A national health service's purchasing agency seeks offers for driverless reach trucks for its regional supply depots. Night staff are scarce, so the trucks must store and fetch pallets alone, and let a seated driver take over.

1. About 150 trucks a year, middle price class.
2. Rated load 1,600 kg at a 600 mm load centre, on EUR pallets (1,200 x 800 mm) entered from the short side, from floor or rack.
3. Forks raised to at least 5.2 m, with the rated load in at most 25 s.
4. Doors and mezzanines leave 2.85 m clear. Beneath them the truck must raise a load 1.2 m high by 1.4 m.
5. Turning aisle 3.3 m, including 200 mm clearance. Goods lifts limit length to 2.75 m, width to 1.55 m and empty mass to 3,600 kg.
6. At least 1.7 m/s travel. Pallets standing 40 mm off sideways must still be picked, at any height.
7. Stability to ISO 22915, including the stacking test on a 4 % slope; driverless safety to ISO 3691-4. The driver must be protected from falling goods.
8. Two shifts a day, indoors, dry, 5 to 35 °C. Trucks recharge themselves in pauses at our existing stations. These touch the right side, centred 382 mm above the floor and 431 mm from the rear end, with two power contacts 90 mm apart vertically and two pilot contacts 80 mm apart horizontally between them.
9. Fork mounting to ISO 2328 class 2A, so that depots can exchange forks.
10. Depot mechanics must be able to change the battery with a hoist, leaving the mast in place. Wearing parts must be obtainable from more than one supplier.
11. Bidders normally have cutting, forming, welding, machining, painting and assembly in house, with suppliers of castings, forgings, mouldings, extrusions, stampings, rubber, hydraulics and electronics.

**Design reasoning**

**Height first, then balance**

The forks must reach 5.2 m, yet the closed truck must pass under 2.85 m. A two-stage mast is simplest. With rails 2,394 long, one stage travels 1,950 and the fork carriage 1,855, which makes 3,805. Stretching the rails by the 300 still free under the door gives only about 4.4 m. So I take three stages: 1,855 + 2 x 1,950 = 5,755, with the closed mast at 2,550.

Need 4 decides how they move. If the stages rose with the forks from the start, the mast would have only 300 mm before it met the mezzanine. A central plunger therefore lifts the carriage first, through two chains, while the stages stand still. After 1.4 m the backrest's top is at 1,235 + 1,400 = 2,635.

The worst load case is the rated load, raised and reached out 550. Its centre is then 1,320 + 550 + 600 = 2,470 from the bumper, 813 ahead of the load axle: 1,600 x 0.813 = 1,301 kg m. I estimate the truck at 3,200 kg, with its centre at 980 when the mast is out: 3,200 x 0.677 = 2,166 kg m. That leaves 865 kg m on level ground. Slope and mast bending can use up all of it, so weight must sit low and far back.

A lead-acid battery would bring that weight by itself, but charging it in short pauses through two shifts does not suit it. I choose lithium iron phosphate, 48 V and 450 Ah, in a case ballasted to 750 kg. Solid bars in the legs add 198 kg and back up the reach tracks. Steel plates and bars in the chassis and legs add 136 kg.

**One wheel that drives and steers**

The rear wheel turns +-180 degrees, so the truck can pivot about the middle of its load axle. The rear corner sweeps 1,769 and the pallet's front corner √(863² + 400²) = 951. With 200 clearance the aisle is 2,920.

Accelerating 4,800 kg at 0.5 m/s² with 2 % rolling drag takes 3.34 kN, or 573 N m at a radius of 0.1715 m. The 6.5 kW motor and 20:1 gearbox give 535 N m continuously and 1,300 at peak. At 2,200 rpm the truck runs at 1.98 m/s. The spring brake's 60 N m becomes 7.0 kN at the tyre, which stops the laden truck at 1.46 m/s². That needs a grip of 0.42, and more when braking shifts weight towards the forks, so the scanners' fields must be set by stops measured with the load raised.

Turning the wheel at a standstill is the steering's hard case: 0.6 x 19.5 kN x 135/4 mm = 395 N m. An 800 W motor through 40:1 and a 100:20 gear pair gives 410 N m, and 820 at peak. A four-point slewing bearing carries the gearbox under one 25 mm plate. The seats of both motors and the bearing are machined in it in one set-up, which keeps the gears in mesh. The drive and pump motors' shafts slide into their hubs on greased splines, so no press force passes through bearings.

At the point of tipping each load wheel carries 23.5 kN. On its stub axle the weakest section is the 40 mm shoulder, 38 from the wheel's middle: 142 MPa in S355. The hubs are sand-cast ductile iron, because a dished wheel with a deep recess would waste much bar.

**Mast, rams and chains**

Two 45 mm plungers lift the middle stage, and chains pull the inner stage twice as far. They carry 2 x 1,870 kg of load and carriage plus about 660 kg for the stages: 43 kN, or 13.6 MPa. The 70 mm free-lift plunger needs only 9.7 MPa, so it rises first without a sequence valve. A 19 cm³ pump at 2,000 rpm gives 633 cm³/s. At 160 mm/s the two strokes take 5.8 + 12.2 = 18 s. A full lift draws about 10 litres from a tank that holds 21.

At relief pressure each long plunger pushes 28.6 kN. Over its free 2,025 mm it would buckle at about 100 kN. Each chain normally carries about 10 kN.

At full lift a stage's rollers are only 345 apart. The load's 12.5 kN m puts 18 kN on each, about 910 MPa on a 20 mm track, and near 990 with the stages' own weight. S355 would roll out, so welded ribs of 450 HB wear steel carry the upper rollers. The lower rollers are larger, bear on 24 mm and run on the rails themselves at about 800 MPa; wear there must be tested. A rail carries about 7 kN m, which is 86 MPa at its roller holes. Each pair of side rollers has 0.8 mm of play, set by eccentrics at the tightest place of the stroke. Forks at the top may then stand some 14 mm off centre, which the side shift must take up.

**At the load**

Two 50 mm plungers tilt the fork frame. They give 66.8 kN x 0.259 m = 17.3 kN m; the load alone asks 12.1. The carrier slides on bronze plates that carry about 100 kN. At 0.12 friction that needs 12 kN, and two 32/18 cylinders pull 18.7.

The forks, 100 x 45, see 140 MPa at the heel. They latch at 520 or 400 between centres. A EUR pallet's short side opens from 72.5 to 300 off its middle, so at 520 their outer edges, at 310, would strike the blocks. These depots must use 400.

**Reaching, cables and battery change**

One 50/30 cylinder under the battery moves the mast on four rollers. Some 2,700 kg on a 4 % slope with 2 % drag needs 1.6 kN; the cylinder is rated at 12. Hoses and the mast's lead follow on a two-link folding arm, then run up over grooved pulleys. On that way the lift hose turns at 60 radius or more and can take 3.5 x 17 = 60. At the inner stage's foot a shorter way would turn it at only 53 and need a more flexible hose, so it runs 12 further forward there before it turns to the free-lift cylinder.

The battery is bolted into a tray that stands on the legs. With its two rear screws moved to the reach carriage, that carriage draws it 400 forward for the hoist.

**Seeing and stopping**

The navigation lidar stands above the roof, but the mast hides roughly 21 degrees on each side of straight ahead. Putting it over the mast would help only with the mast lowered. Whether the other 318 degrees are enough to navigate by must be tried in a depot's aisles. Scanners on the rear corners and at the leg tips watch for people, and a fifth looks down from the roof. A two-channel controller drops the contactor and applies the brake.

**Making 150 a year**

At this volume I weld cut plate, sawn bar and bent sheet, and machine steel only where it seats, slides or turns. Mast and reach rails are rolled channel. The console and motor cover are vacuum-formed, since their tools are cheap. Pod, shroud and knee panel have bosses or fine faces, so they are injection-moulded; their tools are heavy for 150 sets. The tank is rotationally moulded. Motors, gearbox, hydraulics, rollers, chains, forks and sensors are bought.

Assembly runs from chassis and wheels to the drive and hydraulics, cab, battery, reach carriage, nested mast, forks and sensors. Shims between mast and carriage take up weld scatter. The seat and motor cover lift off as one.

**Check against the needs**

- Volume suits these processes. Price: not costed; it has to be worked out before the offer, injection tools included.
- Pallets: met with forks at 400; the legs stand 924 apart, for a pallet 800 wide. Rated load: not shown until the slope miss below is mended.
- Fork height: met, 5,805. Lift time: 18 s by calculation, to be tested.
- Low headroom: met; closed height 2,550, and 2,650 over a 1.2 m load raised 1.4 m.
- Aisle 2,920, length 2,470, width 1,370: met. Mass: 3,200 kg estimated, to be weighed.
- Speed: met, 1.98 m/s.
- Sideways pallet error: +-60 shift less 14 leaves 46 at the top. Mast sway, wider play and the truck's own aim are not in that sum, but forks at 400 have 50 more to spare in the pallet's openings: 96 against 40, met.
- Slope: missed so far, and the weakest point. I estimate only 3.5 to 3.9 % at the 3,200 kg that I reckon with, and 4.1 to 4.5 % if the truck comes out at 3,360. The scales and the slope test must show how much ballast is missing, and its place has to be worked out.
- Protection from falling goods: to be tested. The driver sits under a 10 mm roof plate, in whose windows ISO 6055 allows 150 mm. The largest would be 294 across, so a bar 40 wide is left standing in the plate: 125 + 40 + 129. The two windows beside it would be about 160 wide and are cut to 145; no other is wider than 148. The drop test must show that plate and bar are strong enough.
- ISO 3691-4 and the rest of ISO 22915: to be tested.
- Seated driver: seat, wheel, pedals and levers are in the model; taking over from driverless travel is still to be tried.
- Charging contacts: met, on the right side, 431 from the rear end and 382 up, with 90 between power and 80 between pilot contacts. Two-shift endurance and temperature: to be tested.
- Fork mounting: met, with a carrier 407 high that starts 76 above the forks' underside, though the backrest's four screws must come out before the forks slide off. Battery change: met with the hoist, as the drawn-out battery stands 125 clear of the body. Bearings, chains and fork mounts follow standards; second sources for the rollers and drive unit must still be confirmed.

The roof's drop test holds up the release of the model that follows, and so does any ballast that the scales or the slope test show to be missing. The model still lacks that ballast, as well as scanner fields set by measured stops.

design.py (build123d, millimetres) builds the pieces and their assembly, and ends with product, the parts list, where each made piece names the folder of its shop programs. Its other words: bodies: what moves as one, the first standing still; joins: how the copies of a body hold; joints: a tree, each at 0 in the pose drawn; stops: copies that meet at the end of a range; loops: pins that close a linkage; couples: gears, screws, belts and cables; followers: pushed along until they touch; rolls: how it runs on the floor; cables: drawn only; order: each copy with the way it comes from, and how far; show: about six seconds of the product at work; along: threaded on before the wire is fixed; carries: the load of its use; yearly: how many are made in a year; spec: the ratings, loads, sizes and flows of such a product; drives: what moves each axis; tools: tool points with their payload; unit: two parts of one bought reducer or screw. Part 1 of 7:

FILE: design.py
"""Autonomous reach truck, 1,600 kg. x runs forward from the bumper, y to the left, z up from the floor.

Plates, covers and units that stand once are drawn in body position; what repeats is drawn about its own origin.
"""
import functools
from math import acos, atan2, cos, degrees, hypot, pi, radians, sin, tan

from build123d import *


# ---------------------------------------------------------------- Main sizes
LENGTH, WIDTH, HEIGHT = 2470, 1370, 2550
CLEARANCE = 76
STEER_X, AXLE_X = 275, 1657
DRIVE_D, DRIVE_W = 343, 135
LOAD_D, LOAD_W, LOAD_Y = 285, 100, 525
REACH, STAGE_LIFT, FREE_LIFT, SHIFT, TILT = 550, 1950, 1855, 60, (-2, 4)  # lift 2 x 1950 + 1855 = 5755

# Body: a bowed rear, two round corners, flat sides
BODY_X, BODY_Y, REAR_R, REAR_ANGLE, CORNER_R = 72, 597, 3000, 8, 110
SKIN_T, SKIN_TOP, DASH_SILL, SKIN_LAP, SEAM_Y, BODY_FRONT = 5, 1245, 1190, 200, 60, 889
INNER_Y = BODY_Y - SKIN_T
BULK_X, BULK_T = 575, 25
BULK_FRONT = BULK_X + BULK_T
DECK_Z, DECK_T = 1092, 6
SKIRT_T, SKID_H, SKID_Y = 20, 34, 175
BELLY_T = 40
BELLY_Z = CLEARANCE + BELLY_T
WALL_Y, WALL_T = 220, 40
PILLAR_T, PILLAR_FRONT, PILLAR_LAP = 8, 266, 20
PILLAR_ANGLE, PILLAR_SLOT = 22, (35, 78, 1535, 1910)  # degrees round the corner; heights
FLOOR_Z, FLOOR_T, MAT_T, FLOOR_Y = 478, 6, 6, 123
RIGHT_SWEEP = [(72, 478), (130, 492), (200, 520), (300, 570), (407, 645), (505, 722), (570, 790), (640, 868), (710, 935)]  # way round from the middle, height
LEFT_SWEEP = [(-710, 760), (-660, 640), (-620, 560), (-580, 505), (-540, 478)]
LOUVRES = [(x, z) for x in (373, 465, 688, 781) for z in (1103, 1129)]
LOUVRE_L, LOUVRE_W = 86, 17

# Legs
LEG_X, LEG_END, LEG_Y, LEG_OUT, LEG_TOP, LEG_T = 272, 1522, 462, 617, 230, 8
LEG_Z = (CLEARANCE + LEG_TOP) / 2
TRACK, TRACK_END = (138, 44, 14), 1785  # channel: width, depth, wall
LEG_BAR, LEG_BAR_X = (90, 130), (275, 1355)
COUNTERWEIGHT, WEIGHT_STACKS = (190, 190, 50), [(272, 3), (478, 2)]  # each stack's x and plates
WEIGHT_BAR, UPRIGHT_BARS = (320, 40, 130), [(134, -383), (160, 425), (200, 425)]  # one lies in each leg, and these stand on the belly
REACH_STOP_T, REACH_STOP_SCREWS, OVERRUN = 12, [(53, -43), (53, 43)], 3  # about the front roller at full reach
TIP_X, TIP_Z, TIP_T, TIP_AT = (1792, 1865), 158, 8, (1835, 492)  # the scanners at the legs' tips, and the guards over them
TIP_TOP, SHOE_X, LEG_NOTCH = 198, 1745, (1470, 542)
HOOD_R, HOOD_T, HOOD_ARC = 152, 8, (27, 147)
AXLE_PLATE_T, AXLE_D, AXLE_SEAT = 15, 40, 50
WHEEL_BEARING, BEARING_AT = (40, 80, 18), (12, 54)  # 6208
HUB_D, HUB_DISH = 255, 22
SHELF_X, SHELF_T, LEDGE_W = 380, 8, 42
HEAT_SINK, SINK_FAN, HOOD_FAN = (300, 140, 40, (400, 378)), (92, 38, (480, 402)), (120, 25, (350, -460))  # sizes and place
BUMPER_Z, BUMPER_T, BUMPER_END, EDGE_T, EDGE_H = 161, 8, 314, 20, 23

# Guard
ROOF_Z, ROOF_T, RIM_LEAN = 2078, 10, 20
ROOF_FRONT, RIM_TOP, RIM_LOW, REAR_RIM = 722, 2098, 1990, (2005, 2084)
ROOF_WINDOWS = [  # none is wider than 150; a bar of the plate, 40 wide, stands between the second and the third
    [(118, 115, 15), (238, 115, 15), (322, 548, 20), (215, 556, 60), (160, 480, 90)],
    [(285, -60, 15), (340, -90, 15), (620, 400, 40), (612, 480, 80), (548, 527, 15), (285, 66, 15)],
    [(290, 155, 10), (522, 562, 30), (368, 562, 25)],
    [(352, -112, 12), (375, -142, 12), (655, 108, 45), (680, 345, 25), (628, 350, 20)],
    [(385, -165, 12), (400, -200, 12), (672, -125, 45), (688, 45, 25), (635, 50, 25)],
    [(398, -235, 12), (405, -335, 18), (655, -322, 45), (672, -178, 30)],
    [(400, -360, 15), (400, -470, 18), (630, -478, 45), (655, -355, 30)],
    [(410, -505, 12), (408, -572, 12), (585, -572, 40), (632, -505, 18)],
    [(296, -165, 20), (315, -217, 15), (376, -195, 10), (320, -105, 10)],
    [(315, -245, 12), (318, -315, 15), (378, -338, 10), (378, -230, 10)],
    [(333, -372, 12), (333, -475, 15), (380, -485, 10), (380, -372, 10)],
    [(330, -512, 10), (318, -570, 10), (385, -574, 10), (385, -512, 10)]]
ROOF_HOLES = [(255, -252), (226, -289), (256, -347), (247, -381), (224, -403), (672, 379), (700, 146), (702, 59), (700, -93), (699, -124), (658, -512), (266, 574)]
ROOF_NOTCH = (678, 760, -445, -388, 8)

# Drive and steering
GEAR_M, BACKLASH, RING_TEETH, PINION_TEETH, RING_Z, RING_W = 3, 0.15, 100, 20, 382, 25
PINION_Y = -GEAR_M * (RING_TEETH + PINION_TEETH) / 2
PLATE_Z, PLATE_T, PLATE_X = 436, 25, (130, 450)
PLATE_TOP = PLATE_Z + PLATE_T
LAY_Y, HELICAL, BEVEL, PLANETARY = 100, 3, 20 / 3, 40
MOTOR_H, BRAKE_H = 247, 48
PUMP_AT, PUMP_Z, PUMP_T, MOUNT_H, MOUNT_PITCH = (272, -388), 408, 8, 25, 160
TANK = (410, BULK_X, -545, -268, LEG_TOP, 755)
TANK_WALL, STRAP_Z = 5, 540
FILTER_AT, FILLER_AT, SUCTION_AT = (510, -340), (475, -470), (-400, 290)
TANK_HOLES = (50, 40, 31)
REACH_Y, REACH_Z, REACH_PINS, LUG_T, LUG_L, EYE_T = 320, 150, (150, 865), 15, 60, 29

# Reach carriage
SLED_Y, SLED_T, SLED_X, SLED_ROLLERS = 460, 20, (650, 1230), (705, 1170)
SLED_H = 132
SLED_Z = LEG_Z - SLED_H / 2
BEAM_X, BEAM_T = REACH_PINS[1] + LUG_L, 25
FOOT_X, FOOT_T, CHEEK_T, SHIM_T = BEAM_X + BEAM_T, 20, 20, 2
MAST_BOLTS = [(x, z) for x in (975, 1025) for z in (265, 335, 405)]
GUSSET_X, GUSSET_T = 1110, 40

# Mast
RAIL, RAIL_X, RAIL_Y, RAIL_TOP = (130, 44, 14), 1052, 312, 2470
STEP_X, STEP_Y = 3, 46
RAIL_REAR = [RAIL_X + k * STEP_X for k in range(3)]
RAIL_BACK = [RAIL_Y - k * STEP_Y for k in range(3)]
RAIL_FOOT, RAM_SHELF_T = CLEARANCE, 40
INNER_GAP = RAIL_BACK[2] - RAIL[1]
RIB, RIB_BEVEL, RIB_Z = (20, 30), 8, 200
ROLLER_D, TOP_ROLLER_D, REACH_ROLLER_D = 101.7, 80, 109.7
SIDE_PLAY = 0.8  # between a pair of side rollers and their two rails; their eccentrics set it at the tightest place of the stroke
ROLLER_H = STEP_Y - RAIL[2] - SIDE_PLAY / 2
TOP_ROLLER_X, TOP_ROLLER_Z, LOW_ROLLER_Z = RAIL[0] - RAIL[2] - TOP_ROLLER_D / 2 - 0.9, 2425, 130
STUB_D, STUB_L, ROLLER_PIN_D, ROLLER_PIN_HEAD, ROLLER_SOCKET = 40, 12, 30, (35, 6), 14
TIE_T, HEAD_TIE_Z, HEAD_TIE_T, STAY_Z, STAY_T = 12, 2227, 40, 2080, 30
RAM_X, RAM_Y, RAM_D, BARREL_D, BARREL_TOP, BASE_T = 1010, 185, 45, 58, 2155, 30
BASE_Z = SLED_Z + BASE_T
BARREL_LUG = (47, 30, 20)  # from the barrel's axis to its bolt, width, thickness
LUG_Z, RAM_LUG_T = 2230, 30
SHEAVE_Z, SHEAVE_R, SHEAVE_W, WEB_GAP, PIN_D = 2345, 50, 44, 45, 25
HOSE_SHEAVE_X, HOSE_SHEAVE_Z, HOSE_SHEAVE_R, LIFT_HOSE_D, HOSE_D = 982, 2215, 107, 17, 8
HEAD_X, HEAD_Z, HEAD_T, BAND_H, BAND_T = 955, 2437, 12, 68, 8
PULLEY_X, PULLEY_Z, PULLEY_YS, PULLEY_TOP = 1002, 2481, (-58, -148), 2536
CHAIN_PITCH, CHAIN_H, CHAIN_W = 25.4, 21, 30  # leaf chain LL1644
ANCHOR_Z, ANCHOR_TIE_T, LIFT_ANCHOR_Z = 230, 40, 260  # the seats of the chains' long ends
FREE_X, FREE_D, FREE_BARREL, FREE_BASE, FREE_TOP, FREE_SHEAVE_Z, FREE_Y, FREE_STAY_Z = 1133, 70, 85, RAIL_FOOT + RAM_SHELF_T, 1150, 1265, 70, 1020
FREE_STAY_T = 25
INNER_TIES = [(150, 280), (1300, 1360), (1570, 1690), (2240, 2330)]
GAUGE_X, GAUGE_Z, GAUGE_OUT, ENCODER_AT = (1010, 1173), (700, 890), 440, (1071, 795)
WIRE_AT, WIRE_ARM_X, WIRE_ARM_T, WIRE_HOOK_Z = (1137, 2 - GAUGE_OUT), 1197, 8, 1000  # the wire rises plumb from the limit switch's roller

# Fork carriage, tilt frame, carrier but for forks and backrest
CARRIAGE_Y, CARRIAGE_T, CARRIAGE_TOP, CARRIAGE_ROLLERS = INNER_GAP - 2, 20, 600, (175, 555)
PIVOT, PUSH_Z, TILT_LUG_T = (1150, 410), 150, 25
FRAME_X, FRAME_T, FRAME_Z = 1210, 20, (125, 440)
PAD_T, PAD_Y, PAD_L, TOP_HOOK_Y, HOOK_Y, HOOK_L, HOOK_T = 5, 160, 140, 222, 270, 70, 14
FRAME_Y = HOOK_Y + HOOK_L / 2 + SHIFT
FORK_L, FORK_W, FORK_T, FORK_Z, FORK_Y, FORK_BACK = 1150, 100, 45, 5, 260, 545
FORK_X = LENGTH - FORK_L
CARRIER_T, CARRIER_Y, CARRIER_H, LIP = 40, 335, 407, (16, 13)  # ISO 2328 class 2A
CARRIER_X, CARRIER_Z = FORK_X - FORK_T - CARRIER_T, FORK_Z + 76
SHIFT_BODY, SHIFT_DROPS, SHIFT_BORE, SHIFT_ROD_D = 40, (0, -90), 32, 18  # the forks' shanks pass the barrels with 5 to spare
SHIFT_AT = (FRAME_X + FRAME_T + SHIFT_BODY / 2, 335)
REST_X, REST_BAR, REST_Y, REST_Z, REST_R, REST_SILL = 1260, (60, 10), 414, (385, 1235), 100, 690
REST_LEG, REST_LEG_Y, REST_POST_W = (40, 50), 95, 50
REST_RAIL_Z, CAM_X, CAM_Y, CAM_Z, CAM_EYE = 1030, (1157, 1215), -440, (1029, 1071), (1175, 1051)

# Battery, boxes, cab
BATTERY = (614, 945, -500, 500, 298, 812)
TRAY_T, TRAY_Y, TRAY_X, GUIDE_H, BATTERY_GAP = 8, 590, (608, 947), 62, 2.5
BAY_Y = BATTERY[3] + BATTERY_GAP
TRAY_SCREWS = [(s * (BAY_Y + 1 + TRAY_Y) / 2, BATTERY[4] + 38) for s in (-1, 1)]
TONGUE, DRAW_AT, DRAW_GAP = 44, (975, 240), 4  # the tray's tongues: width, hole, room over the reach carriage's beam
BOX_X, BOX_Y, BOX_Z, BOX_T, DOOR_T = (604, 886), 588, 897, 3, 2
STOP_Z, KEY_AT = 1042, (820, 1010)
CHARGE_AT, CHARGE_SIZE, CHARGE_STEP = (431, 382), (180, 145, 43), 22
APRON_Y, APRON_T = 120, 3
APRON_TOP = [(-25, 640), (81, 666), (184, 708), (300, 787), (407, 875), (500, 965), (580, 1030)]
COVER_T, COVER_Z, LEDGE_Z, SEAT_Z = 3, 600, 725, 830
CONSOLE_T, DASH_Z, ARM_Z = 3.5, 1150, 1243
CONSOLE_ROWS = [(-610, 1232, 1225), (-530, 1272, 1252), (-480, 1278, 1260), (-390, ARM_Z - CONSOLE_T, 1264), (-130, ARM_Z - CONSOLE_T, 1262), (30, ARM_Z - CONSOLE_T, 1260),
                (160, DASH_Z - CONSOLE_T, 1244), (420, DASH_Z - CONSOLE_T, 1222), (530, DASH_Z - CONSOLE_T, 1215), (610, 1240, 1198)]  # y, height of the top, height of the front rim
LEVERS = [(660, 215), (730, 215), (795, 215)]
LEVER_FLANGE, LEVER_FLANGE_T = (-38, 26, -45, 45), 2  # the three make one plate
CAB_STOP, DISPLAY_AT = (785, -25), (684, 470)
SHIELD_T, SHIELD_LEAN, SHIELD_Z = 4, (20, 26), 1250  # lean at the front, at the side
SHIELD_TOP = [(-10, 1275), (53, 1312), (94, 1325), (172, 1335), (240, 1341), (295, 1353), (375, 1393), (450, 1410), (531, 1411), (612, 1399), (713, 1365), (829, 1312), (930, 1262)]  # way from its rear end, height
POD_LEAN = 33
POD = Plane((320, 335, 1215), x_dir=(1, 0, 0), z_dir=(0, -sin(radians(POD_LEAN)), cos(radians(POD_LEAN))))
POD_RIM = [(-230, 105), (-175, 166), (-85, 201), (83, 212), (200, 206), (244, 160), (238, 50), (215, -38), (150, -60), (72, -67), (-6, -74), (-70, -52), (-150, 0), (-214, 55)]
POD_SEAM, POD_FLOOR, POD_T, POD_SCREWS = -15, -58, 3, [(20, -32), (180, -15), (180, 148), (105, 148)]
COLUMN_Z, COLUMN_WAY = 985, (245, 540)
COLUMN_AT, COLUMN_TUBE, COLUMN_FOOT_D, COLUMN_BRACKET_T = (-8, 47), (38, 4), 14, 8  # in the pod's plane; diameter, wall
PEDAL_XS, PEDAL_Y, PEDAL_Z = (250, 385, 520), 410, 452
KICK_X, KICK_Z = 525, (610, 895)
SCREEN, SCREEN_ARM_X = (239, 560, 490, 562, 1586, 1786), 411
PEDESTAL, LIDAR_X = (156, 246, -78, 78, 2255), 180
BEACON_AT, CAMERA_AT, SCANNER_AT = (225, -513), (140, -210), (75, 606)


def ring(d, count, start=0, at=(0, 0)):
    return [(at[0] + d / 2 * cos(radians(start + k * 360 / count)), at[1] + d / 2 * sin(radians(start + k * 360 / count))) for k in range(count)]


def grid(du, dv, at=(0, 0)):
    return sorted({(at[0] + a * du / 2, at[1] + b * dv / 2) for a in (-1, 1) for b in (-1, 1)})


def moved(spots, at):
    return [(u + at[0], v + at[1]) for u, v in spots]


# Screw patterns
STEER_AT, PINION_AT = (STEER_X, 0), (STEER_X, PINION_Y)
PLATE_BOLTS = [(x, s * (WALL_Y + WALL_T / 2)) for x in (165, 365, 425) for s in (-1, 1)]
RING_BOLTS, SLEW_BOLTS, MOTOR_BOLTS, STEER_BOLTS = [(x, y) for x, y in ring(226, 8, 22.5) if y < LAY_Y], ring(282, 8, 22.5), ring(220, 4), ring(104, 4, 45)
WHEEL_BOLTS, BRAKE_BOLTS, PUMP_BOLTS = ring(85, 5, 90), ring(132, 3, 90), grid(106, 0)
MOUNTS = grid(MOUNT_PITCH, MOUNT_PITCH, PUMP_AT)
STRAP_SCREWS = [(TANK[2] - 25, STRAP_Z), (TANK[3] + 25, STRAP_Z)]
LOAD_PORT = (-70, 560)
VALVE_BOLTS = grid(200, 60, LOAD_PORT)
SEAT_BOLTS, HOOD_STUDS, HOOD_KEEPER_SCREWS = grid(210, 220, (385, -95)), [(y, 775) for y in (-205, -95, 15)], grid(26, 0, (-430, SEAT_Z + 32))
APRON_SCREWS, APRON_END_ZS = [(146, 520), (146, 585)], (860, 970)
FLOOR_SCREWS = [(115, WALL_Y + WALL_T / 2), (548, WALL_Y + WALL_T / 2), (322, 570), (455, 570)]
PEDAL_SCREWS = grid(0, 50, (0, PEDAL_Y - 15))
COOLER_SCREWS, SINK_SCREWS = [(397, 290), (552, 290), (397, 500)], [(HEAT_SINK[3][0] + x, HEAT_SINK[3][1]) for x in (-130, 0, 130)]
FAN_SCREWS, FAN_VENTS = grid(105, 105), [(0, 0)] + ring(50, 6) + ring(98, 12, 15)
STAND_SCREWS, TIP_SCREWS = grid(20, 0, (1093, -511)), grid(22, 0, (1814, 186))
CARRIAGE_STOP_Y, CARRIAGE_STOP_ZS = 137.5, (2265, 2305)
INVERTERS, INVERTER_SCREWS = [(307, 422), (487, 422)], grid(130, 205)
BATTERY_BOLTS, BATTERY_EYES = [(634, 330), (668, 330)], grid(0, 600, ((BATTERY[0] + BATTERY[1]) / 2, 0))
BOX_SCREWS = [(x, s * (BOX_Y - 20)) for x in (650, 840) for s in (-1, 1)]
CONSOLE_SCREWS = [(y, DECK_Z + 11) for y in (-400, 0, 400)]
COLUMN_SCREWS = grid(56, 32, (312, 532))
KNEE_SCREWS = [(435, 1020), (525, 1020), (480, 1075)]
CHARGE_SCREWS, CONTACT_SCREWS, PILOT_SCREWS = grid(160, 0), grid(140, 0), grid(40, 0)
CONTACTS, PILOTS = grid(0, 90), grid(80, 0)
PILOT_STUDS, PILOT_ENDS = grid(40, 0), grid(120, 0)
WASHER_T = 1
GAUGE_SCREWS = grid(0, 140, (GAUGE_X[0] - 14, 795)) + grid(0, 218, (1035, 795))
ENCODER_SCREWS, LIMIT_SCREWS, LIMIT_AT = ring(80, 3, 30), grid(64, 0, (-4, 0)), (1135, 20 - GAUGE_OUT)
REST_BOLTS = grid(2 * REST_LEG_Y, 40, (0, 440))
PEDESTAL_SCREWS, LEVEL_SCREWS, LIDAR_SCREWS = grid(0, 140, (104, -10)), grid(96, 132, (LIDAR_X, 0)), grid(70, 70, (LIDAR_X, 0))
BEACON_SCREWS, CAMERA_SCREWS = ring(68, 3, 90), grid(0, 30)
ARM_SCREWS, SCREEN_SCREWS = grid(76, 0, (SCREEN_ARM_X, 578)), grid(36, 0, (SCREEN_ARM_X, 520))
HOOD_SCREWS, HOOD_FOOT_SCREWS, SCANNER_SCREWS, LAMP_SCREWS = grid(0, 92), grid(0, 40, (-48, 0)), grid(40, 40), grid(30, 0)
BOARD_AT, BOARD, BOARD_HOLES = (775, 480), (160, 100, 1.6), grid(150, 90)
PLUGS = {"supply": (-60, 35), "safety": (-20, 35), "computer": (45, 35), "brake": (-45, -35), "valves": (0, -35), "contactor": (40, -35), "horn": (62, -35)}
# Units with two ears: length, width, height, place
BOX_UNITS = {"Computer": (200, 170, 75, (745, -430)), "Safety controller": (135, 110, 95, (745, 345)), "Network switch": (130, 60, 45, (745, -290)), "Inertial sensor": (45, 45, 25, (745, -215)),
             "Horn": (60, 60, 35, (745, 235))}
FRAME_UNITS, PALLET_CAMERA = {"Shift gauge": (40, 36, 24, (-170, 290)), "Tilt sensor": (40, 36, 22, (-170, 372))}, (70, 40, 32, (0, 125))
WALL_UNITS = {"Steering inverter": (110, 80, 55, (350, 380)), "Converter": (110, 70, 45, (500, 380)), "Contactor": (60, 55, 70, (0, 702)), "Fuse": (90, 35, 35, (-150, 705)),
              "Reach gauge": (70, 70, 60, (-120, 250))}
# Ways for cables and hoses: place, diameter
BULK_WAYS = [((REACH_Y, REACH_Z), 76), ((90, 190), 110), ((-262, 820), 60), ((555, 446), 46), ((-552, 467), 60), ((-555, 1010), 46)]
WALL_WAY, HOSE_WAY, SEAT_WAY = (455, 550, 285, 405, 30), (440, 180), (480, -95)
TIE_WAY = (74, 113, 160, 240, 12)
# The hose arm: two links that fold under the battery lead the reach carriage's hoses and lead through the whole stroke
LINK_T, LINK_Z, LINK_PLAY, LINK_PIN, LINK_BUSH, LINK_BOSS = 10, 130, 0.2, 16, (18, 24, 1), 22  # the bush: outside, flange, its thickness
LINK_Y, LINK_BEND, LINK_END = BULK_WAYS[1][0][0], 64, -390  # the hoses come in, bend and turn back at these
CLAMP, CLAMP_BORE, CLAMP_PITCH = (71, 30, 32), 32, 52  # DIN 3015-1, size 5: length, width, height of its bore
DECK_WAYS = [(CAB_STOP, 40), (DISPLAY_AT, 40)]
ROOF_WAY, BOX_WAY, FLOOR_WAY, SCANNER_WAY_Z, EDGE_WAY = (200, 0), (640, 555), (180, 550), 183, (400, 135)
BUSH_HOLE, BOX_WAY_D, PEDESTAL_WAY_Z = 16.5, 50, 2110


# ---------------------------------------------------------------- Planes, sketches, holes
def level(z):
    return Plane.XY.offset(z)


def across(x):
    """Sketched in y and z; faces forward."""
    return Plane.YZ.offset(x)


def side(y):
    """Sketched in x and z; faces the right side."""
    return Plane.XZ.offset(-y)


def path(points, closed=False):
    """Straights and arcs through corners (u, v) or (u, v, radius)."""
    corners, spans = [Vector(p[0], p[1]) for p in points], []
    for k, (p, here) in enumerate(zip(points, corners)):
        if len(p) < 3 or not p[2]:
            spans.append((here, None, here))
            continue
        a, b = (corners[k - 1] - here).normalized(), (corners[(k + 1) % len(corners)] - here).normalized()
        half = acos(a.dot(b)) / 2
        spans.append((here + a * (p[2] / tan(half)), here + (a + b).normalized() * (p[2] / sin(half) - p[2]), here + b * (p[2] / tan(half))))
    edges = []
    for k, (start, middle, end) in enumerate(spans):
        if middle is not None:
            edges.append(Edge.make_three_point_arc(start, middle, end))
        onward = spans[(k + 1) % len(spans)][0]
        if (closed or k + 1 < len(spans)) and (onward - end).length > 1e-6:
            edges.append(Edge.make_line(end, onward))
    return Wire(edges)


def poly(*points):
    area = sum(a[0] * b[1] - b[0] * a[1] for a, b in zip(points, points[1:] + points[:1]))
    return Face(path(points if area > 0 else points[::-1], closed=True))


def rect(u0, u1, v0, v1, r=0):
    return poly((u0, v0, r), (u1, v0, r), (u1, v1, r), (u0, v1, r))


def pad(w, h, r=0, at=(0, 0)):
    return rect(at[0] - w / 2, at[0] + w / 2, at[1] - h / 2, at[1] + h / 2, r)


def disc(d, at=(0, 0)):
    return Face(Wire.make_circle(d / 2, Plane((at[0], at[1], 0))))


def hexagon(flats):
    return poly(*ring(flats / cos(pi / 6), 6))


def twin(*half, about="u"):
    """An outline from its one half, symmetric about the u or the v axis."""
    return poly(*half, *[((p[0], -p[1]) if about == "u" else (-p[0], p[1])) + p[2:] for p in half[::-1]])


def beside(points, t):
    """The line t to the left of a line of corners."""
    ways = [(Vector(b[0], b[1]) - Vector(a[0], a[1])).normalized() for a, b in zip(points, points[1:])]
    out = []
    for p, a, b in zip(points, ways[:1] + ways, ways + ways[-1:]):
        shift = Vector(-a.Y - b.Y, a.X + b.X) * (t / (1 + a.dot(b)))
        out.append((p[0] + shift.X, p[1] + shift.Y, p[2] - t * (1 if a.cross(b).Z > 0 else -1) if len(p) > 2 and p[2] else 0))
    return out


def strip(points, t):
    """The section of a bent sheet: a line of corners, and the thickness t to its left."""
    return poly(*points, *beside(points, t)[::-1])


def channel(w, h, wall):
    return twin((w / 2, 0), (w / 2, h), (w / 2 - wall, h), (w / 2 - wall, wall), about="v")


def blob(points, size=1, at=(0, 0), inset=0):
    """A smooth closed outline through points that run clockwise, scaled about a point and then set in."""
    spots = [Vector(*at) + (Vector(*point) - Vector(*at)) * size for point in points]
    ways = [(b - a).normalized() for a, b in zip(spots[-1:] + spots, spots[1:] + spots[:1])]
    return Face(Wire([Edge.make_spline([spot + Vector(way.Y, -way.X) * inset for spot, way in zip(spots, ways)], periodic=True, parameters=list(range(len(spots) + 1)))]))


def lathe(*points):
    """A half section (radius, height) to revolve about z."""
    return Plane.XZ * poly(*points)


def drill(plane, spots, d, depth):
    """Holes from the plane, against its normal; with a negative depth, along it."""
    extrude([plane * disc(d, at) for at in spots], -depth, mode=Mode.SUBTRACT)


def sink(plane, spots, d, way=1):
    """90 degree countersinks, d across."""
    with Locations(*[Location(plane) * Pos(*at) * Rot(0 if way > 0 else 180, 0, 0) * Pos(0, 0, -(d - 1) / 4) for at in spots]):
        Cone(0.5, d / 2, (d - 1) / 2, mode=Mode.SUBTRACT)


def body_line(off, end):
    """The body in plan, from the left side round the rear to the right side, off outside the blue skin."""
    apex = BODY_X + REAR_R - (REAR_R + off) / cos(radians(REAR_ANGLE))
    y = BODY_Y + off
    x = apex + y * tan(radians(REAR_ANGLE))
    return [(end, y), (x, y, CORNER_R + off), (apex, 0, REAR_R + off), (x, -y, CORNER_R + off), (end, -y)]


CORNER_AT = (BODY_X + REAR_R - (REAR_R - CORNER_R) / cos(radians(REAR_ANGLE)) + (BODY_Y - CORNER_R) * tan(radians(REAR_ANGLE)), BODY_Y - CORNER_R)


def trim(line, heights, to, plane=Plane.XY, reach=14, count=30, over=0):
    """Sections of what is cut off a bent sheet, square to it: from the curve heights (way from the line's middle, height) to the height to."""
    wire, curve, sections = path(line), Edge.make_spline([(s, h, 0) for s, h in heights]), []
    for k in range(count):
        s, h, _ = curve.position_at(k / (count - 1))
        s += over * ((k == count - 1) - (k == 0))
        part = min(max(0.5 + s / wire.length, 0), 1)
        way = wire.tangent_at(part)
        at = wire.position_at(part) + way * (s - (part - 0.5) * wire.length)
        sections.append(plane * (Plane(at, x_dir=(-way.Y, way.X, 0), z_dir=way) * rect(-reach, reach, min(h, to), max(h, to))))
    return sections


def gear(teeth):
    """Involute spur teeth of 20 degrees, a tooth on +x."""
    pitch, angle = GEAR_M * teeth / 2, radians(20)
    base, root, tip = pitch * cos(angle), pitch - 1.25 * GEAR_M, pitch + GEAR_M
    half = lambda r: (pi * GEAR_M / 2 - BACKLASH) / (2 * pitch) + tan(angle) - angle - tan(acos(base / max(r, base))) + acos(base / max(r, base))
    at = lambda r, a: Vector(r * cos(a), r * sin(a))
    radii, edges = [root + (tip - root) * k / 6 for k in range(7)], []
    for k in range(teeth):
        a, step = 2 * pi * k / teeth, 2 * pi / teeth
        edges += [Edge.make_spline([at(r, a - half(r)) for r in radii]), Edge.make_three_point_arc(at(tip, a - half(tip)), at(tip, a), at(tip, a + half(tip))),
                  Edge.make_spline([at(r, a + half(r)) for r in radii[::-1]]), Edge.make_three_point_arc(at(root, a + half(root)), at(root, a + step / 2), at(root, a + step - half(root)))]
    return Face(Wire(edges))


def other_hand(part):
    with BuildPart() as p:
        add(part)
        mirror(about=Plane.XZ, mode=Mode.REPLACE)
    return p.part


SUB, AND = Mode.SUBTRACT, Mode.INTERSECT


# ---------------------------------------------------------------- Chassis and guard: one weldment
def ears(length):
    return grid(length + 16, 0)


def make_bulkhead():
    with BuildPart() as p:
        extrude(across(BULK_X) * twin((WALL_Y, BELLY_Z), (LEG_Y, BELLY_Z), (LEG_Y, LEG_TOP), (INNER_Y, LEG_TOP), (INNER_Y, DECK_Z), about="v"), BULK_T)
        face = across(BULK_FRONT)
        for at, d in BULK_WAYS:
            drill(face, [at], d, BULK_T)
        drill(face, STRAP_SCREWS + TANK_STOP_SCREWS + VALVE_BOLTS + HOOD_KEEPER_SCREWS + TRAY_SCREWS, 8, BULK_T)
        drill(face, APRON_SCREWS, 6, BULK_T)
        drill(face, HOOD_STUDS, 10, BULK_T)
        drill(face, [spot for size in WALL_UNITS.values() for spot in moved(ears(size[0]), size[3])], 5, BULK_T)
    return p.part


def make_belly():
    with BuildPart() as p:
        extrude(level(CLEARANCE) * poly(*body_line(0, LEG_X), (LEG_X, -LEG_Y), (BULK_FRONT, -LEG_Y), (BULK_FRONT, LEG_Y), (LEG_X, LEG_Y)), BELLY_T)
        extrude(rect(0, BULK_FRONT, -WIDTH, WALL_Y - 15), LEG_TOP, mode=SUB)
        drill(level(BELLY_Z), [SINK_FAN[2]], 70, BELLY_T)  # cooling air comes in here
    return p.part


def make_wall():
    """Carries the drive plate, and on its two horns the floor."""
    rear, (a, b) = 95, PLATE_X
    with BuildPart() as p:
        extrude(side(WALL_T / 2) * poly((rear, BELLY_Z), (BULK_X, BELLY_Z), (BULK_X, FLOOR_Z), (b + 70, FLOOR_Z), (b + 70, PLATE_Z, 8), (a - 10, PLATE_Z, 8), (a - 10, FLOOR_Z), (rear, FLOOR_Z)), WALL_T)
        extrude(side(WALL_T / 2) * rect(*WALL_WAY), WALL_T, mode=SUB)
        drill(side(-WALL_T / 2), [HOSE_WAY], 50, WALL_T)
        drill(level(PLATE_Z), [(x, 0) for x, y in PLATE_BOLTS if y > 0], 12, 30)
        drill(level(FLOOR_Z), [(x, 0) for x, _ in FLOOR_SCREWS[:2]], 6, 20)
    return p.part


def make_shelf():
    """Under the tank."""
    with BuildPart() as p:
        extrude(level(LEG_TOP) * rect(SHELF_X, BULK_X, -LEG_Y, -WALL_Y - WALL_T), -SHELF_T)
    return p.part


def make_ledge():
    """The cooler plate bridges from it to the left leg."""
    with BuildPart() as p:
        extrude(level(LEG_TOP) * rect(SHELF_X, BULK_X, WALL_Y + WALL_T, WALL_Y + WALL_T + LEDGE_W), -SHELF_T)
        drill(level(LEG_TOP), COOLER_SCREWS[:2], 8, SHELF_T)
    return p.part


def make_counterweight():
    with BuildPart() as p:
        extrude(pad(*COUNTERWEIGHT[:2]), COUNTERWEIGHT[2])
    return p.part


def make_weight_bar():
    with BuildPart() as p:
        extrude(pad(*WEIGHT_BAR[:2]), WEIGHT_BAR[2] / 2, both=True)
    return p.part


LINK_MID = (BULK_FRONT + BEAM_X) / 2
LINK_IN = LINK_BEND * (1 - cos(pi / 4))  # each pivot lies under the middle of a bend
LINK_ELBOW = 12  # from the arm's middle to each of a link's two elbow holes
LINK_PIVOTS = [(LINK_MID - LINK_BEND - LINK_IN, LINK_Y - LINK_IN), (LINK_MID - LINK_ELBOW, LINK_END), (LINK_MID + LINK_BEND + LINK_IN, LINK_Y - LINK_IN)]
LINK_CLAMPS = [(LINK_MID - LINK_BEND, y) for y in (LINK_Y - LINK_BEND - CLAMP[1] / 2, LINK_END + LINK_BEND + CLAMP[1] / 2)]
BRACKET_CLAMP = (LINK_MID - 2 * LINK_BEND - CLAMP[1] / 2, LINK_Y)


def make_link_bracket():
    """One is welded to the bulkhead; the other, turned over, to the reach carriage's beam."""
    (x, y), half = LINK_PIVOTS[0], CLAMP[0] / 2 + 4
    with BuildPart() as p:
        extrude(poly((BULK_FRONT, LINK_Y - half), (x + LINK_BOSS, LINK_Y - half, 15), (x + LINK_BOSS, y + LINK_BOSS, 15), (x - 40, LINK_Y + half, 15), (BULK_FRONT, LINK_Y + half)), LINK_T)
        drill(level(0), LINK_PIVOTS[:1], 12, -LINK_T)
    return p.part


def make_hose_link():
    """From a bracket's pivot to the elbow, where it has a thread and a bush's seat: the front link is turned over, so that its seat lies on the rear link's thread."""
    (a, b, _), ((x, near), (_, far)), w, r = LINK_PIVOTS, LINK_CLAMPS, CLAMP[0] / 2, LINK_BOSS
    seat = (LINK_MID + LINK_ELBOW, LINK_END)
    with BuildPart() as p:
        extrude(poly((a[0] - r, a[1] + r, 20), (a[0] + r, a[1] + r, 20), (x + w, near + 20, 15), (x + w, near - 20, 15), (x + 20, near - 45, 15), (x + 20, far + 45, 15), (x + w, far + 20, 15), (x + w, far - 25, 15),
                     (seat[0] + r, b[1] + 15, 20), (seat[0] + r, b[1] - r, 20), (b[0] - r, b[1] - r, 20), (x - w, far - 20, 15), (x - w, far + 20, 15), (x - 20, far + 45, 15), (x - 20, near - 45, 15), (x - w, near - 20, 15)), LINK_T)
        drill(level(0), [a, seat], LINK_BUSH[0], -LINK_T)
        drill(level(0), [b], 12, -LINK_T)
    return p.part


def make_link_bush():
    r, (outside, flange, t) = LINK_PIN / 2 + 0.03, LINK_BUSH
    with BuildPart() as p:
        revolve(lathe((r, 0), (flange / 2, 0), (flange / 2, t), (outside / 2 + 0.04, t), (outside / 2 + 0.04, t + LINK_T - 0.5), (outside / 2 - 0.3, t + LINK_T), (r, t + LINK_T)))
    return p.part


def make_hose_clamp():
    """Weld plate, two halves, cover plate and screws, drawn as one; z = 0 is its bore. The three hoses and the lead lie in it in a textile sleeve, which is not drawn"""
    with BuildPart() as p:
        extrude(pad(*CLAMP[:2], 3), CLAMP[2], both=True)
        drill(side(-CLAMP[1] / 2), [(0, 0)], CLAMP_BORE, CLAMP[1])
        extrude([level(CLAMP[2]) * Pos(*at) * hexagon(10) for at in grid(CLAMP_PITCH, 0)], 4)
    return p.part


SKIRT_LINE = body_line(SKIRT_T / 2, LEG_X)


def make_skirt():
    h = LEG_TOP - CLEARANCE - SKID_H
    with BuildPart() as p:
        sweep(across(LEG_X) * pad(SKIRT_T, h, 9, (SKIRT_LINE[0][1], LEG_TOP - h / 2)), level(LEG_TOP - h / 2) * path(SKIRT_LINE))
        for s in (-1, 1):
            drill(scanner_plane(s) * across(-45), [(0, SCANNER_WAY_Z - BUMPER_Z)], 14, 45)
        drill(across(BODY_X + 40), [EDGE_WAY], 14, 50)
    return p.part


SKID_ANGLE = SKID_Y / REAR_R


def make_skid():
    """Under the skirt, on each side of the drive wheel."""
    with BuildPart() as p:
        sweep(across(LEG_X) * pad(SKIRT_T, SKID_H, 3, (SKIRT_LINE[0][1], CLEARANCE + SKID_H / 2)), level(CLEARANCE + SKID_H / 2) * path(SKIRT_LINE))
        extrude(poly((BODY_X + REAR_R, 0), (0, (BODY_X + REAR_R) * tan(SKID_ANGLE)), (0, -WIDTH), (BODY_X + REAR_R, -WIDTH)), LEG_TOP, mode=SUB)
    return p.part


def way_wedge(start, end):
    """In plan: the body's wall between two ways round from the middle."""
    wire = path(body_line(0, BODY_FRONT))
    cuts = [(wire.position_at(0.5 + s / wire.length), wire.tangent_at(0.5 + s / wire.length)) for s in (start, end)]
    return poly(*[(at.X - way.Y * off, at.Y + way.X * off) for (at, way), off in zip(cuts + cuts[::-1], (40, 40, -40, -40))])


def skin(right):
    """One of the two blue panels."""
    edge, line, top = PILLAR_FRONT - PILLAR_LAP, body_line(0, BODY_FRONT), SKIN_TOP if right else 1215
    crest = [(edge, 1170), (350, top, 170)] + ([(BODY_FRONT, top)] if right else [(780, top, 200), (BODY_FRONT, DASH_SILL)])
    with BuildPart() as p:
        extrude(level(SKIN_LAP) * strip(line, SKIN_T), SKIN_TOP - SKIN_LAP)
        extrude(side(WIDTH) * poly((LEG_X, 0), (LEG_X, LEG_TOP), (BULK_FRONT, LEG_TOP), (BULK_FRONT, DECK_Z), (BODY_FRONT, DECK_Z), (BODY_FRONT, 0)), 2 * WIDTH, mode=SUB)
        extrude(side(WIDTH) * poly((0, 1000), (edge, 1000), *crest, (BODY_FRONT, HEIGHT), (0, HEIGHT)), 2 * WIDTH, mode=SUB)
        extrude(poly((BODY_X + REAR_R, 0), (0, SEAM_Y * (1 + BODY_X / REAR_R)), (0, WIDTH), (BODY_X + REAR_R, WIDTH)), HEIGHT, mode=SUB if right else AND)
        extrude([side(WIDTH) * rect(x, x + LOUVRE_L, z, z + LOUVRE_W, LOUVRE_W / 2) for x, z in LOUVRES], 2 * WIDTH, mode=SUB)
        scrap = loft(trim(line, RIGHT_SWEEP if right else LEFT_SWEEP, 1010), mode=Mode.PRIVATE)
        add(split(scrap, across(edge), Keep.BOTTOM, mode=Mode.PRIVATE), mode=SUB)
        extrude(level(FLOOR_Z) * way_wedge(*((RIGHT_SWEEP[0][0], -2 * SEAM_Y) if right else (LEFT_SWEEP[-1][0], 0))), 600, mode=SUB)
        if right:
            drill(side(-BODY_Y), moved(CHARGE_SCREWS, CHARGE_AT), 5, SKIN_T)
            drill(side(-BODY_Y), moved(CONTACTS + PILOT_STUDS, CHARGE_AT), 24, SKIN_T)
        else:
            drill(side(INNER_Y), KNEE_SCREWS, 5, SKIN_T)
    return p.part


def make_right_panel():
    return skin(True)


def make_left_panel():
    return skin(False)


def make_front_panel():
    with BuildPart() as p:
        extrude(across(BODY_FRONT) * poly((-INNER_Y, DECK_Z - DECK_T), (INNER_Y, DECK_Z - DECK_T), (INNER_Y, DASH_SILL), (165, DASH_SILL, 60), (90, SKIN_TOP, 40), (-INNER_Y, SKIN_TOP)), -SKIN_T)
        drill(across(BODY_FRONT), CONSOLE_SCREWS, 4.5, SKIN_T)
    return p.part


def make_deck():
    with BuildPart() as p:
        extrude(level(DECK_Z) * rect(BULK_FRONT, BODY_FRONT - SKIN_T, -INNER_Y, INNER_Y), -DECK_T)
        drill(level(DECK_Z), BOX_SCREWS, 5.5, DECK_T)
        for at, d in DECK_WAYS:
            drill(level(DECK_Z), [at], d, DECK_T)
    return p.part


def round_corner(angle, radius):
    """On the right rear corner, facing out; x runs round it and y up."""
    c, s = cos(radians(angle)), sin(radians(angle))
    return Plane((CORNER_AT[0] - radius * c, -CORNER_AT[1] - radius * s, 0), x_dir=(s, -c, 0), z_dir=(-c, -s, 0))


def corner_cut(angle):
    """Square through the right rear corner, facing forward round it."""
    face = round_corner(angle, 0)
    return Plane(face.origin, z_dir=face.x_dir)


APRON_SEAM, APRON_END_SCREWS = PILLAR_ANGLE + 7, [(0, z) for z in APRON_END_ZS]


def pillar(right):
    """Lapped on the blue panel's corner."""
    a, b, low, high = PILLAR_SLOT
    half, line = tan(radians(b - a) / 2), body_line(0, BODY_FRONT)
    with BuildPart() as p:
        extrude(level(FLOOR_Z - PILLAR_LAP) * strip([(CORNER_AT[0] - CORNER_R, -CORNER_AT[1] + 1), (CORNER_AT[0] - CORNER_R, -BODY_Y, CORNER_R), (PILLAR_FRONT, -BODY_Y)], -PILLAR_T), RIM_TOP - FLOOR_Z + PILLAR_LAP)
        split(bisect_by=corner_cut(PILLAR_ANGLE))
        loft([round_corner((a + b) / 2, out) * rect(-out * half, out * half, low, high, 16) for out in (CORNER_R - 20, CORNER_R + 15)], mode=SUB)
        if right:
            loft(trim(line, [(s, z - PILLAR_LAP) for s, z in RIGHT_SWEEP[4:]] + [(730, 935)], 400), mode=SUB)
            drill(round_corner(APRON_SEAM, CORNER_R - 1), APRON_END_SCREWS, 5, -2 * PILLAR_T)
    return p.part


def make_right_pillar():
    return pillar(True)


def make_left_pillar():
    return other_hand(pillar(False))


RIM = Plane((0, 0, ROOF_Z - ROOF_T), x_dir=(cos(radians(RIM_LEAN)), 0, -sin(radians(RIM_LEAN))), z_dir=(sin(radians(RIM_LEAN)), 0, cos(radians(RIM_LEAN))))
RIM_APEX = (ROOF_FRONT + 22) * cos(radians(RIM_LEAN))
RIM_LINE = [(200, BODY_Y), (RIM_APEX - 72, BODY_Y, 130), (RIM_APEX, 0, 3000), (RIM_APEX - 72, -BODY_Y, 130), (200, -BODY_Y)]
SIDE_LAMP = (410, 2040)

def leaning_edge(plane, line, height, count=60):
    """For trim(): the edge of a leaning sheet that stands height(way) above the floor."""
    wire = path(line)
    ways = [((k / count - 0.5) * wire.length, plane.from_local_coords(wire.position_at(k / count)).Z) for k in range(count + 1)]
    return [(s, (height(s) - z) / plane.z_dir.Z) for s, z in ways]


def make_front_rim():
    """Leans forward."""
    with BuildPart() as p:
        extrude(RIM.offset(-30) * strip(RIM_LINE, PILLAR_T), 360)
        loft(trim(RIM_LINE, leaning_edge(RIM, RIM_LINE, lambda s: RIM_TOP), 400, RIM, count=61), mode=SUB)
        loft(trim(RIM_LINE, leaning_edge(RIM, RIM_LINE, lambda s: RIM_LOW), -100, RIM, count=61), mode=SUB)
        split(bisect_by=across(PILLAR_FRONT))
        drill(side(-WIDTH), moved(LAMP_SCREWS, SIDE_LAMP), 5.5, 2 * WIDTH)
        drill(side(-WIDTH), [SIDE_LAMP], 9, 2 * WIDTH)
    return p.part


REAR_LAMP = Plane((BODY_X - PILLAR_T, 0, 2045), x_dir=(0, -1, 0), z_dir=(-1, 0, 0))


def make_rear_rim():
    with BuildPart() as p:
        extrude(level(REAR_RIM[0]) * strip(body_line(0, PILLAR_FRONT), -PILLAR_T), REAR_RIM[1] - REAR_RIM[0])
        split(bisect_by=corner_cut(PILLAR_ANGLE), keep=Keep.BOTTOM)
        mirror(about=Plane.XZ, mode=AND)
        drill(REAR_LAMP, LAMP_SCREWS, 5.5, 2 * PILLAR_T)
        drill(REAR_LAMP, [(0, 0)], 9, 2 * PILLAR_T)
    return p.part


def make_roof():
    low, top = level(ROOF_Z - ROOF_T), level(ROOF_Z)
    with BuildPart() as p:
        front = Solid.extrude(RIM.offset(-200) * poly((-100, BODY_Y), *RIM_LINE[1:-1], (-100, -BODY_Y)), RIM.z_dir * 700)
        extrude(low * poly(*body_line(0, BODY_FRONT)), ROOF_T)
        extrude(section(front, low, mode=Mode.PRIVATE), ROOF_T, both=True, mode=AND)
        extrude([top * poly(*window) for window in ROOF_WINDOWS], -ROOF_T, mode=SUB)
        extrude(top * rect(*ROOF_NOTCH), -ROOF_T, mode=SUB)
        drill(top, ROOF_HOLES, 11, ROOF_T)
        drill(top, PEDESTAL_SCREWS, 8, ROOF_T)
        drill(top, ARM_SCREWS, 9, ROOF_T)
        drill(top, moved(BEACON_SCREWS, BEACON_AT), 4, ROOF_T)
        drill(top, moved(CAMERA_SCREWS, CAMERA_AT), 5.5, ROOF_T)
        drill(top, [BEACON_AT], 30, ROOF_T)
        drill(top, [ROOF_WAY], 50, ROOF_T)
        drill(top, [CAMERA_AT], 14, ROOF_T)
    return p.part


WHEEL_AT = (AXLE_X, LOAD_D / 2)


def leg():
    with BuildPart() as p:
        extrude(across(LEG_X) * strip([(-LEG_Y, LEG_TOP), (-LEG_OUT, LEG_TOP, 18), (-LEG_OUT, CLEARANCE, 18), (-LEG_Y, CLEARANCE)], LEG_T), LEG_END - LEG_X)
        extrude(side(0) * (disc(2 * HOOD_R, WHEEL_AT) & rect(0, LENGTH, CLEARANCE + 22, LEG_TOP - 22)), WIDTH, mode=SUB)
        extrude(side(0) * rect(LEG_END - 14, LENGTH, 0, CLEARANCE + 22), WIDTH, mode=SUB)
        extrude(level(CLEARANCE) * rect(LEG_NOTCH[0], LENGTH, -LEG_NOTCH[1], 6 - TRACK_BACK, 8), LEG_T, mode=SUB)  # lets the forward scanner's lead in
    return p.part


def make_right_leg():
    with BuildPart() as p:
        add(leg())
        drill(level(LEG_TOP), STAND_SCREWS, 6, LEG_T)
    return p.part


def make_left_leg():
    with BuildPart() as p:
        add(other_hand(leg()))
        drill(level(LEG_TOP), COOLER_SCREWS[2:], 8, LEG_T)
    return p.part


def make_leg_bar():
    """The leg's solid core: it backs the track, and its weight lies behind the load wheels."""
    with BuildPart() as p:
        extrude(across(LEG_BAR_X[0]) * pad(*LEG_BAR), LEG_BAR_X[1] - LEG_BAR_X[0])
    return p.part


REACHED_X, TRACK_BACK = SLED_ROLLERS[1] + REACH, LEG_Y + TRACK[1]


def make_track():
    with BuildPart() as p:
        extrude(channel(*TRACK), TRACK_END - BULK_FRONT)
        drill(side(0), [(v, REACHED_X + u - BULK_FRONT) for u, v in REACH_STOP_SCREWS], 10, TRACK[2])
    return p.part


def make_reach_stop():
    """Closes the track once the carriage is in; the front roller meets it just past the cylinder's stroke."""
    with BuildPart() as p:
        extrude(rect(38, 70, -54, 54, 3) - disc(REACH_ROLLER_D + 2 * OVERRUN), REACH_STOP_T)
        drill(level(REACH_STOP_T), REACH_STOP_SCREWS, 11, REACH_STOP_T)
    return p.part


def make_left_tip_bracket():
    """A roof over a forward scanner, which it does not touch; both stay inside the leg's outline, out of the load's way."""
    a, b = TIP_X
    with BuildPart() as p:
        extrude(across(a) * strip([(TRACK_BACK, TIP_TOP), (TRACK_BACK, TIP_Z, 2.5 * TIP_T), (LEG_Y + 2, TIP_Z)], -TIP_T), b - a)
        extrude(side(WIDTH) * poly((b - 34, TIP_TOP), (b, TIP_Z + 20), (b, TIP_TOP)), WIDTH, mode=SUB)
        drill(side(TRACK_BACK), TIP_SCREWS, 9, -TIP_T)
    return p.part


def make_right_tip_bracket():
    return other_hand(make_left_tip_bracket())


def make_tip_shoe():
    """Welded under track and axle plate; a forward scanner stands on it, and its lead leaves by the slot."""
    half, spots = TIP_AT[1] - LEG_Y - 2, moved(SCANNER_SCREWS, (TIP_AT[0], 0))
    with BuildPart() as p:
        extrude(rect(SHOE_X, TIP_X[1], -half, half, 5) - rect(0, TIP_AT[0] - 28, -6, 6, 5), LEG_T)
        drill(level(0), spots, 3.4, -LEG_T)
        sink(level(0), spots, 6.72, -1)
    return p.part


def make_axle_plate():
    low, high = CLEARANCE + LEG_T, LEG_TOP - LEG_T
    with BuildPart() as p:
        extrude(side(0) * rect(AXLE_X - 300, AXLE_X, low, high), AXLE_PLATE_T)
        extrude(side(0) * (disc(2 * HOOD_R, WHEEL_AT) & rect(0, LENGTH, low, HEIGHT)), AXLE_PLATE_T)
        extrude(side(0) * poly((AXLE_X, TIP_Z), (TIP_X[1], TIP_Z), (TIP_X[1], TIP_Z + 20), (TIP_X[1] - 34, TIP_TOP), (AXLE_X, TIP_TOP)), AXLE_PLATE_T)  # reaches over the scanner
        drill(side(0), [WHEEL_AT], AXLE_SEAT, -AXLE_PLATE_T)
        drill(side(0), TIP_SCREWS, 8, -AXLE_PLATE_T)
    return p.part


def make_wheel_hood():
    with BuildPart() as p:
        revolve(Plane.XZ.rotated((0, 0, HOOD_ARC[0])) * rect(HOOD_R, HOOD_R + HOOD_T, 0, LEG_OUT - LEG_Y), revolution_arc=HOOD_ARC[1] - HOOD_ARC[0])
    return p.part


AXLE_END = BEARING_AT[1] + WHEEL_BEARING[2]


def make_axle():
    """z = 0 is the wheel's inner face."""
    root, r = LEG_Y + TRACK[1] - LOAD_Y, AXLE_D / 2
    with BuildPart() as p:
        revolve(lathe((0, root), (AXLE_SEAT / 2 - 1, root), (AXLE_SEAT / 2, root + 1), (AXLE_SEAT / 2, BEARING_AT[0]), (r, BEARING_AT[0]), (r, AXLE_END - 1.5), (r - 1, AXLE_END - 0.5), (0, AXLE_END - 0.5)))
        drill(level(AXLE_END - 0.5), [(0, 0)], 16, 36)
    return p.part


HUB_BOSS, HUB_SHOULDER, HUB_HOLE = 55, 4, ((-80, 0), 25)
HUB_RECESS = [(56, -5), (59, 58, 10), (106, 72, 10), (110, -5)]  # cast into the inner face


def hub_section():
    r, bore, (a, b), w = HUB_D / 2, WHEEL_BEARING[1] / 2, BEARING_AT, WHEEL_BEARING[2]
    return lathe((bore + 1, 0), (bore, 1), (bore, a + w), (bore - HUB_SHOULDER, a + w), (bore - HUB_SHOULDER, b), (bore, b), (bore, LOAD_W - HUB_DISH), (HUB_BOSS, LOAD_W - HUB_DISH), (r - 10, LOAD_W), (r, LOAD_W), (r, 0))


def make_hub():
    with BuildPart() as p:
        revolve(hub_section())
        revolve(lathe(*HUB_RECESS), mode=SUB)
        drill(level(LOAD_W), HUB_HOLE[:1], HUB_HOLE[1], LOAD_W)
    return p.part


def make_tube(inside, outside, length, edge=0):
    with BuildPart() as p:
        revolve(lathe((inside / 2, 0), (outside / 2, 0, edge), (outside / 2, length, edge), (inside / 2, length)))
    return p.part


def make_spacer():
    return make_tube(AXLE_D + 0.5, AXLE_SEAT, BEARING_AT[1] - BEARING_AT[0] - WHEEL_BEARING[2])


def make_floor_bearer():
    with BuildPart() as p:
        extrude(level(FLOOR_Z) * rect(PILLAR_FRONT + 22, 490, 550, INNER_Y), -12)
        drill(level(FLOOR_Z), FLOOR_SCREWS[2:], 6, 12)
    return p.part


def make_column_bracket():
    with BuildPart() as p:
        extrude(across(273) * strip([(INNER_Y, COLUMN_Z - 64), (INNER_Y, COLUMN_Z - 4, 18), (502, COLUMN_Z - 4)], COLUMN_BRACKET_T), 100)
        drill(level(COLUMN_Z - 4), COLUMN_SCREWS, 9, COLUMN_BRACKET_T)
    return p.part


def make_pump_plate():
    with BuildPart() as p:
        extrude(level(PUMP_Z) * pad(224, 200, 10, PUMP_AT), -PUMP_T)
        drill(level(PUMP_Z), [PUMP_AT], 140, PUMP_T)
        drill(level(PUMP_Z), MOUNTS, 8, PUMP_T)
    return p.part


def make_pump_leg():
    waist = LEG_TOP + 20
    with BuildPart() as p:
        extrude(across(-PUMP_T / 2) * twin((60, BELLY_Z), (60, waist), (90, PUMP_Z - 50), (90, PUMP_Z - PUMP_T), about="v"), PUMP_T)
        extrude(across(-PUMP_T / 2) * twin((22, waist, 12), (50, PUMP_Z - 60, 12), about="v"), PUMP_T, mode=SUB)
    return p.part


def lug(d):
    with BuildPart() as p:
        extrude(poly((LUG_L, -30), (LUG_L, 30), (-30, 30, 29), (-30, -30, 29)), LUG_T)
        drill(level(LUG_T), [(0, 0)], d, LUG_T)
    return p.part


def make_upper_lug():
    return lug(25)


def make_lower_lug():
    return lug(20)


def make_bumper():
    """One half; the other is the same plate turned over."""
    y = WIDTH / 2 - EDGE_T
    with BuildPart() as p:
        extrude(level(BUMPER_Z) * poly((EDGE_T, 0), (BUMPER_END, 0), (BUMPER_END, y, 8), (EDGE_T, y, 60)), -BUMPER_T)
        extrude(poly(*body_line(SKIRT_T, LENGTH)), LEG_TOP, mode=SUB)
        drill(scanner_plane(1), HOOD_SCREWS, 5, BUMPER_T)
        drill(scanner_plane(1), HOOD_FOOT_SCREWS, 4, BUMPER_T)
    return p.part


def scanner_plane(s):
    """On the bumper's corner, its x pointing out."""
    return Plane((SCANNER_AT[0], s * SCANNER_AT[1], BUMPER_Z), x_dir=(-1, s, 0), z_dir=(0, 0, 1))


def make_safety_edge():
    y = WIDTH / 2
    with BuildPart() as p:
        extrude(level(BUMPER_Z) * strip([(LEG_X + 6, y), (0, y, 80), (0, -y, 80), (LEG_X + 6, -y)], EDGE_T), -EDGE_H)
    return p.part


def make_battery_tray():
    """Stands on the legs; two screws hold its rear ends to the bulkhead. To change the battery, the reach switch's stand comes off, and those screws go through the tongues into the beam:
    the reach carriage then slides the tray 400 forward along the legs, with the battery still bolted in, to where a hoist lifts that straight up."""
    z, (x, y) = BATTERY[4], DRAW_AT
    with BuildPart() as p:
        extrude(across(TRAY_X[0]) * strip([(TRAY_Y, LEG_TOP), (TRAY_Y, z, 18), (-TRAY_Y, z, 18), (-TRAY_Y, LEG_TOP)], TRAY_T), TRAY_X[1] - TRAY_X[0])
        extrude([level(z) * pad(2 * TONGUE, TONGUE, 10, (x - TONGUE / 2, s * y)) for s in (-1, 1)], -TRAY_T)
        drill(level(z), grid(0, 2 * y, (x, 0)), 9, TRAY_T)
    return p.part
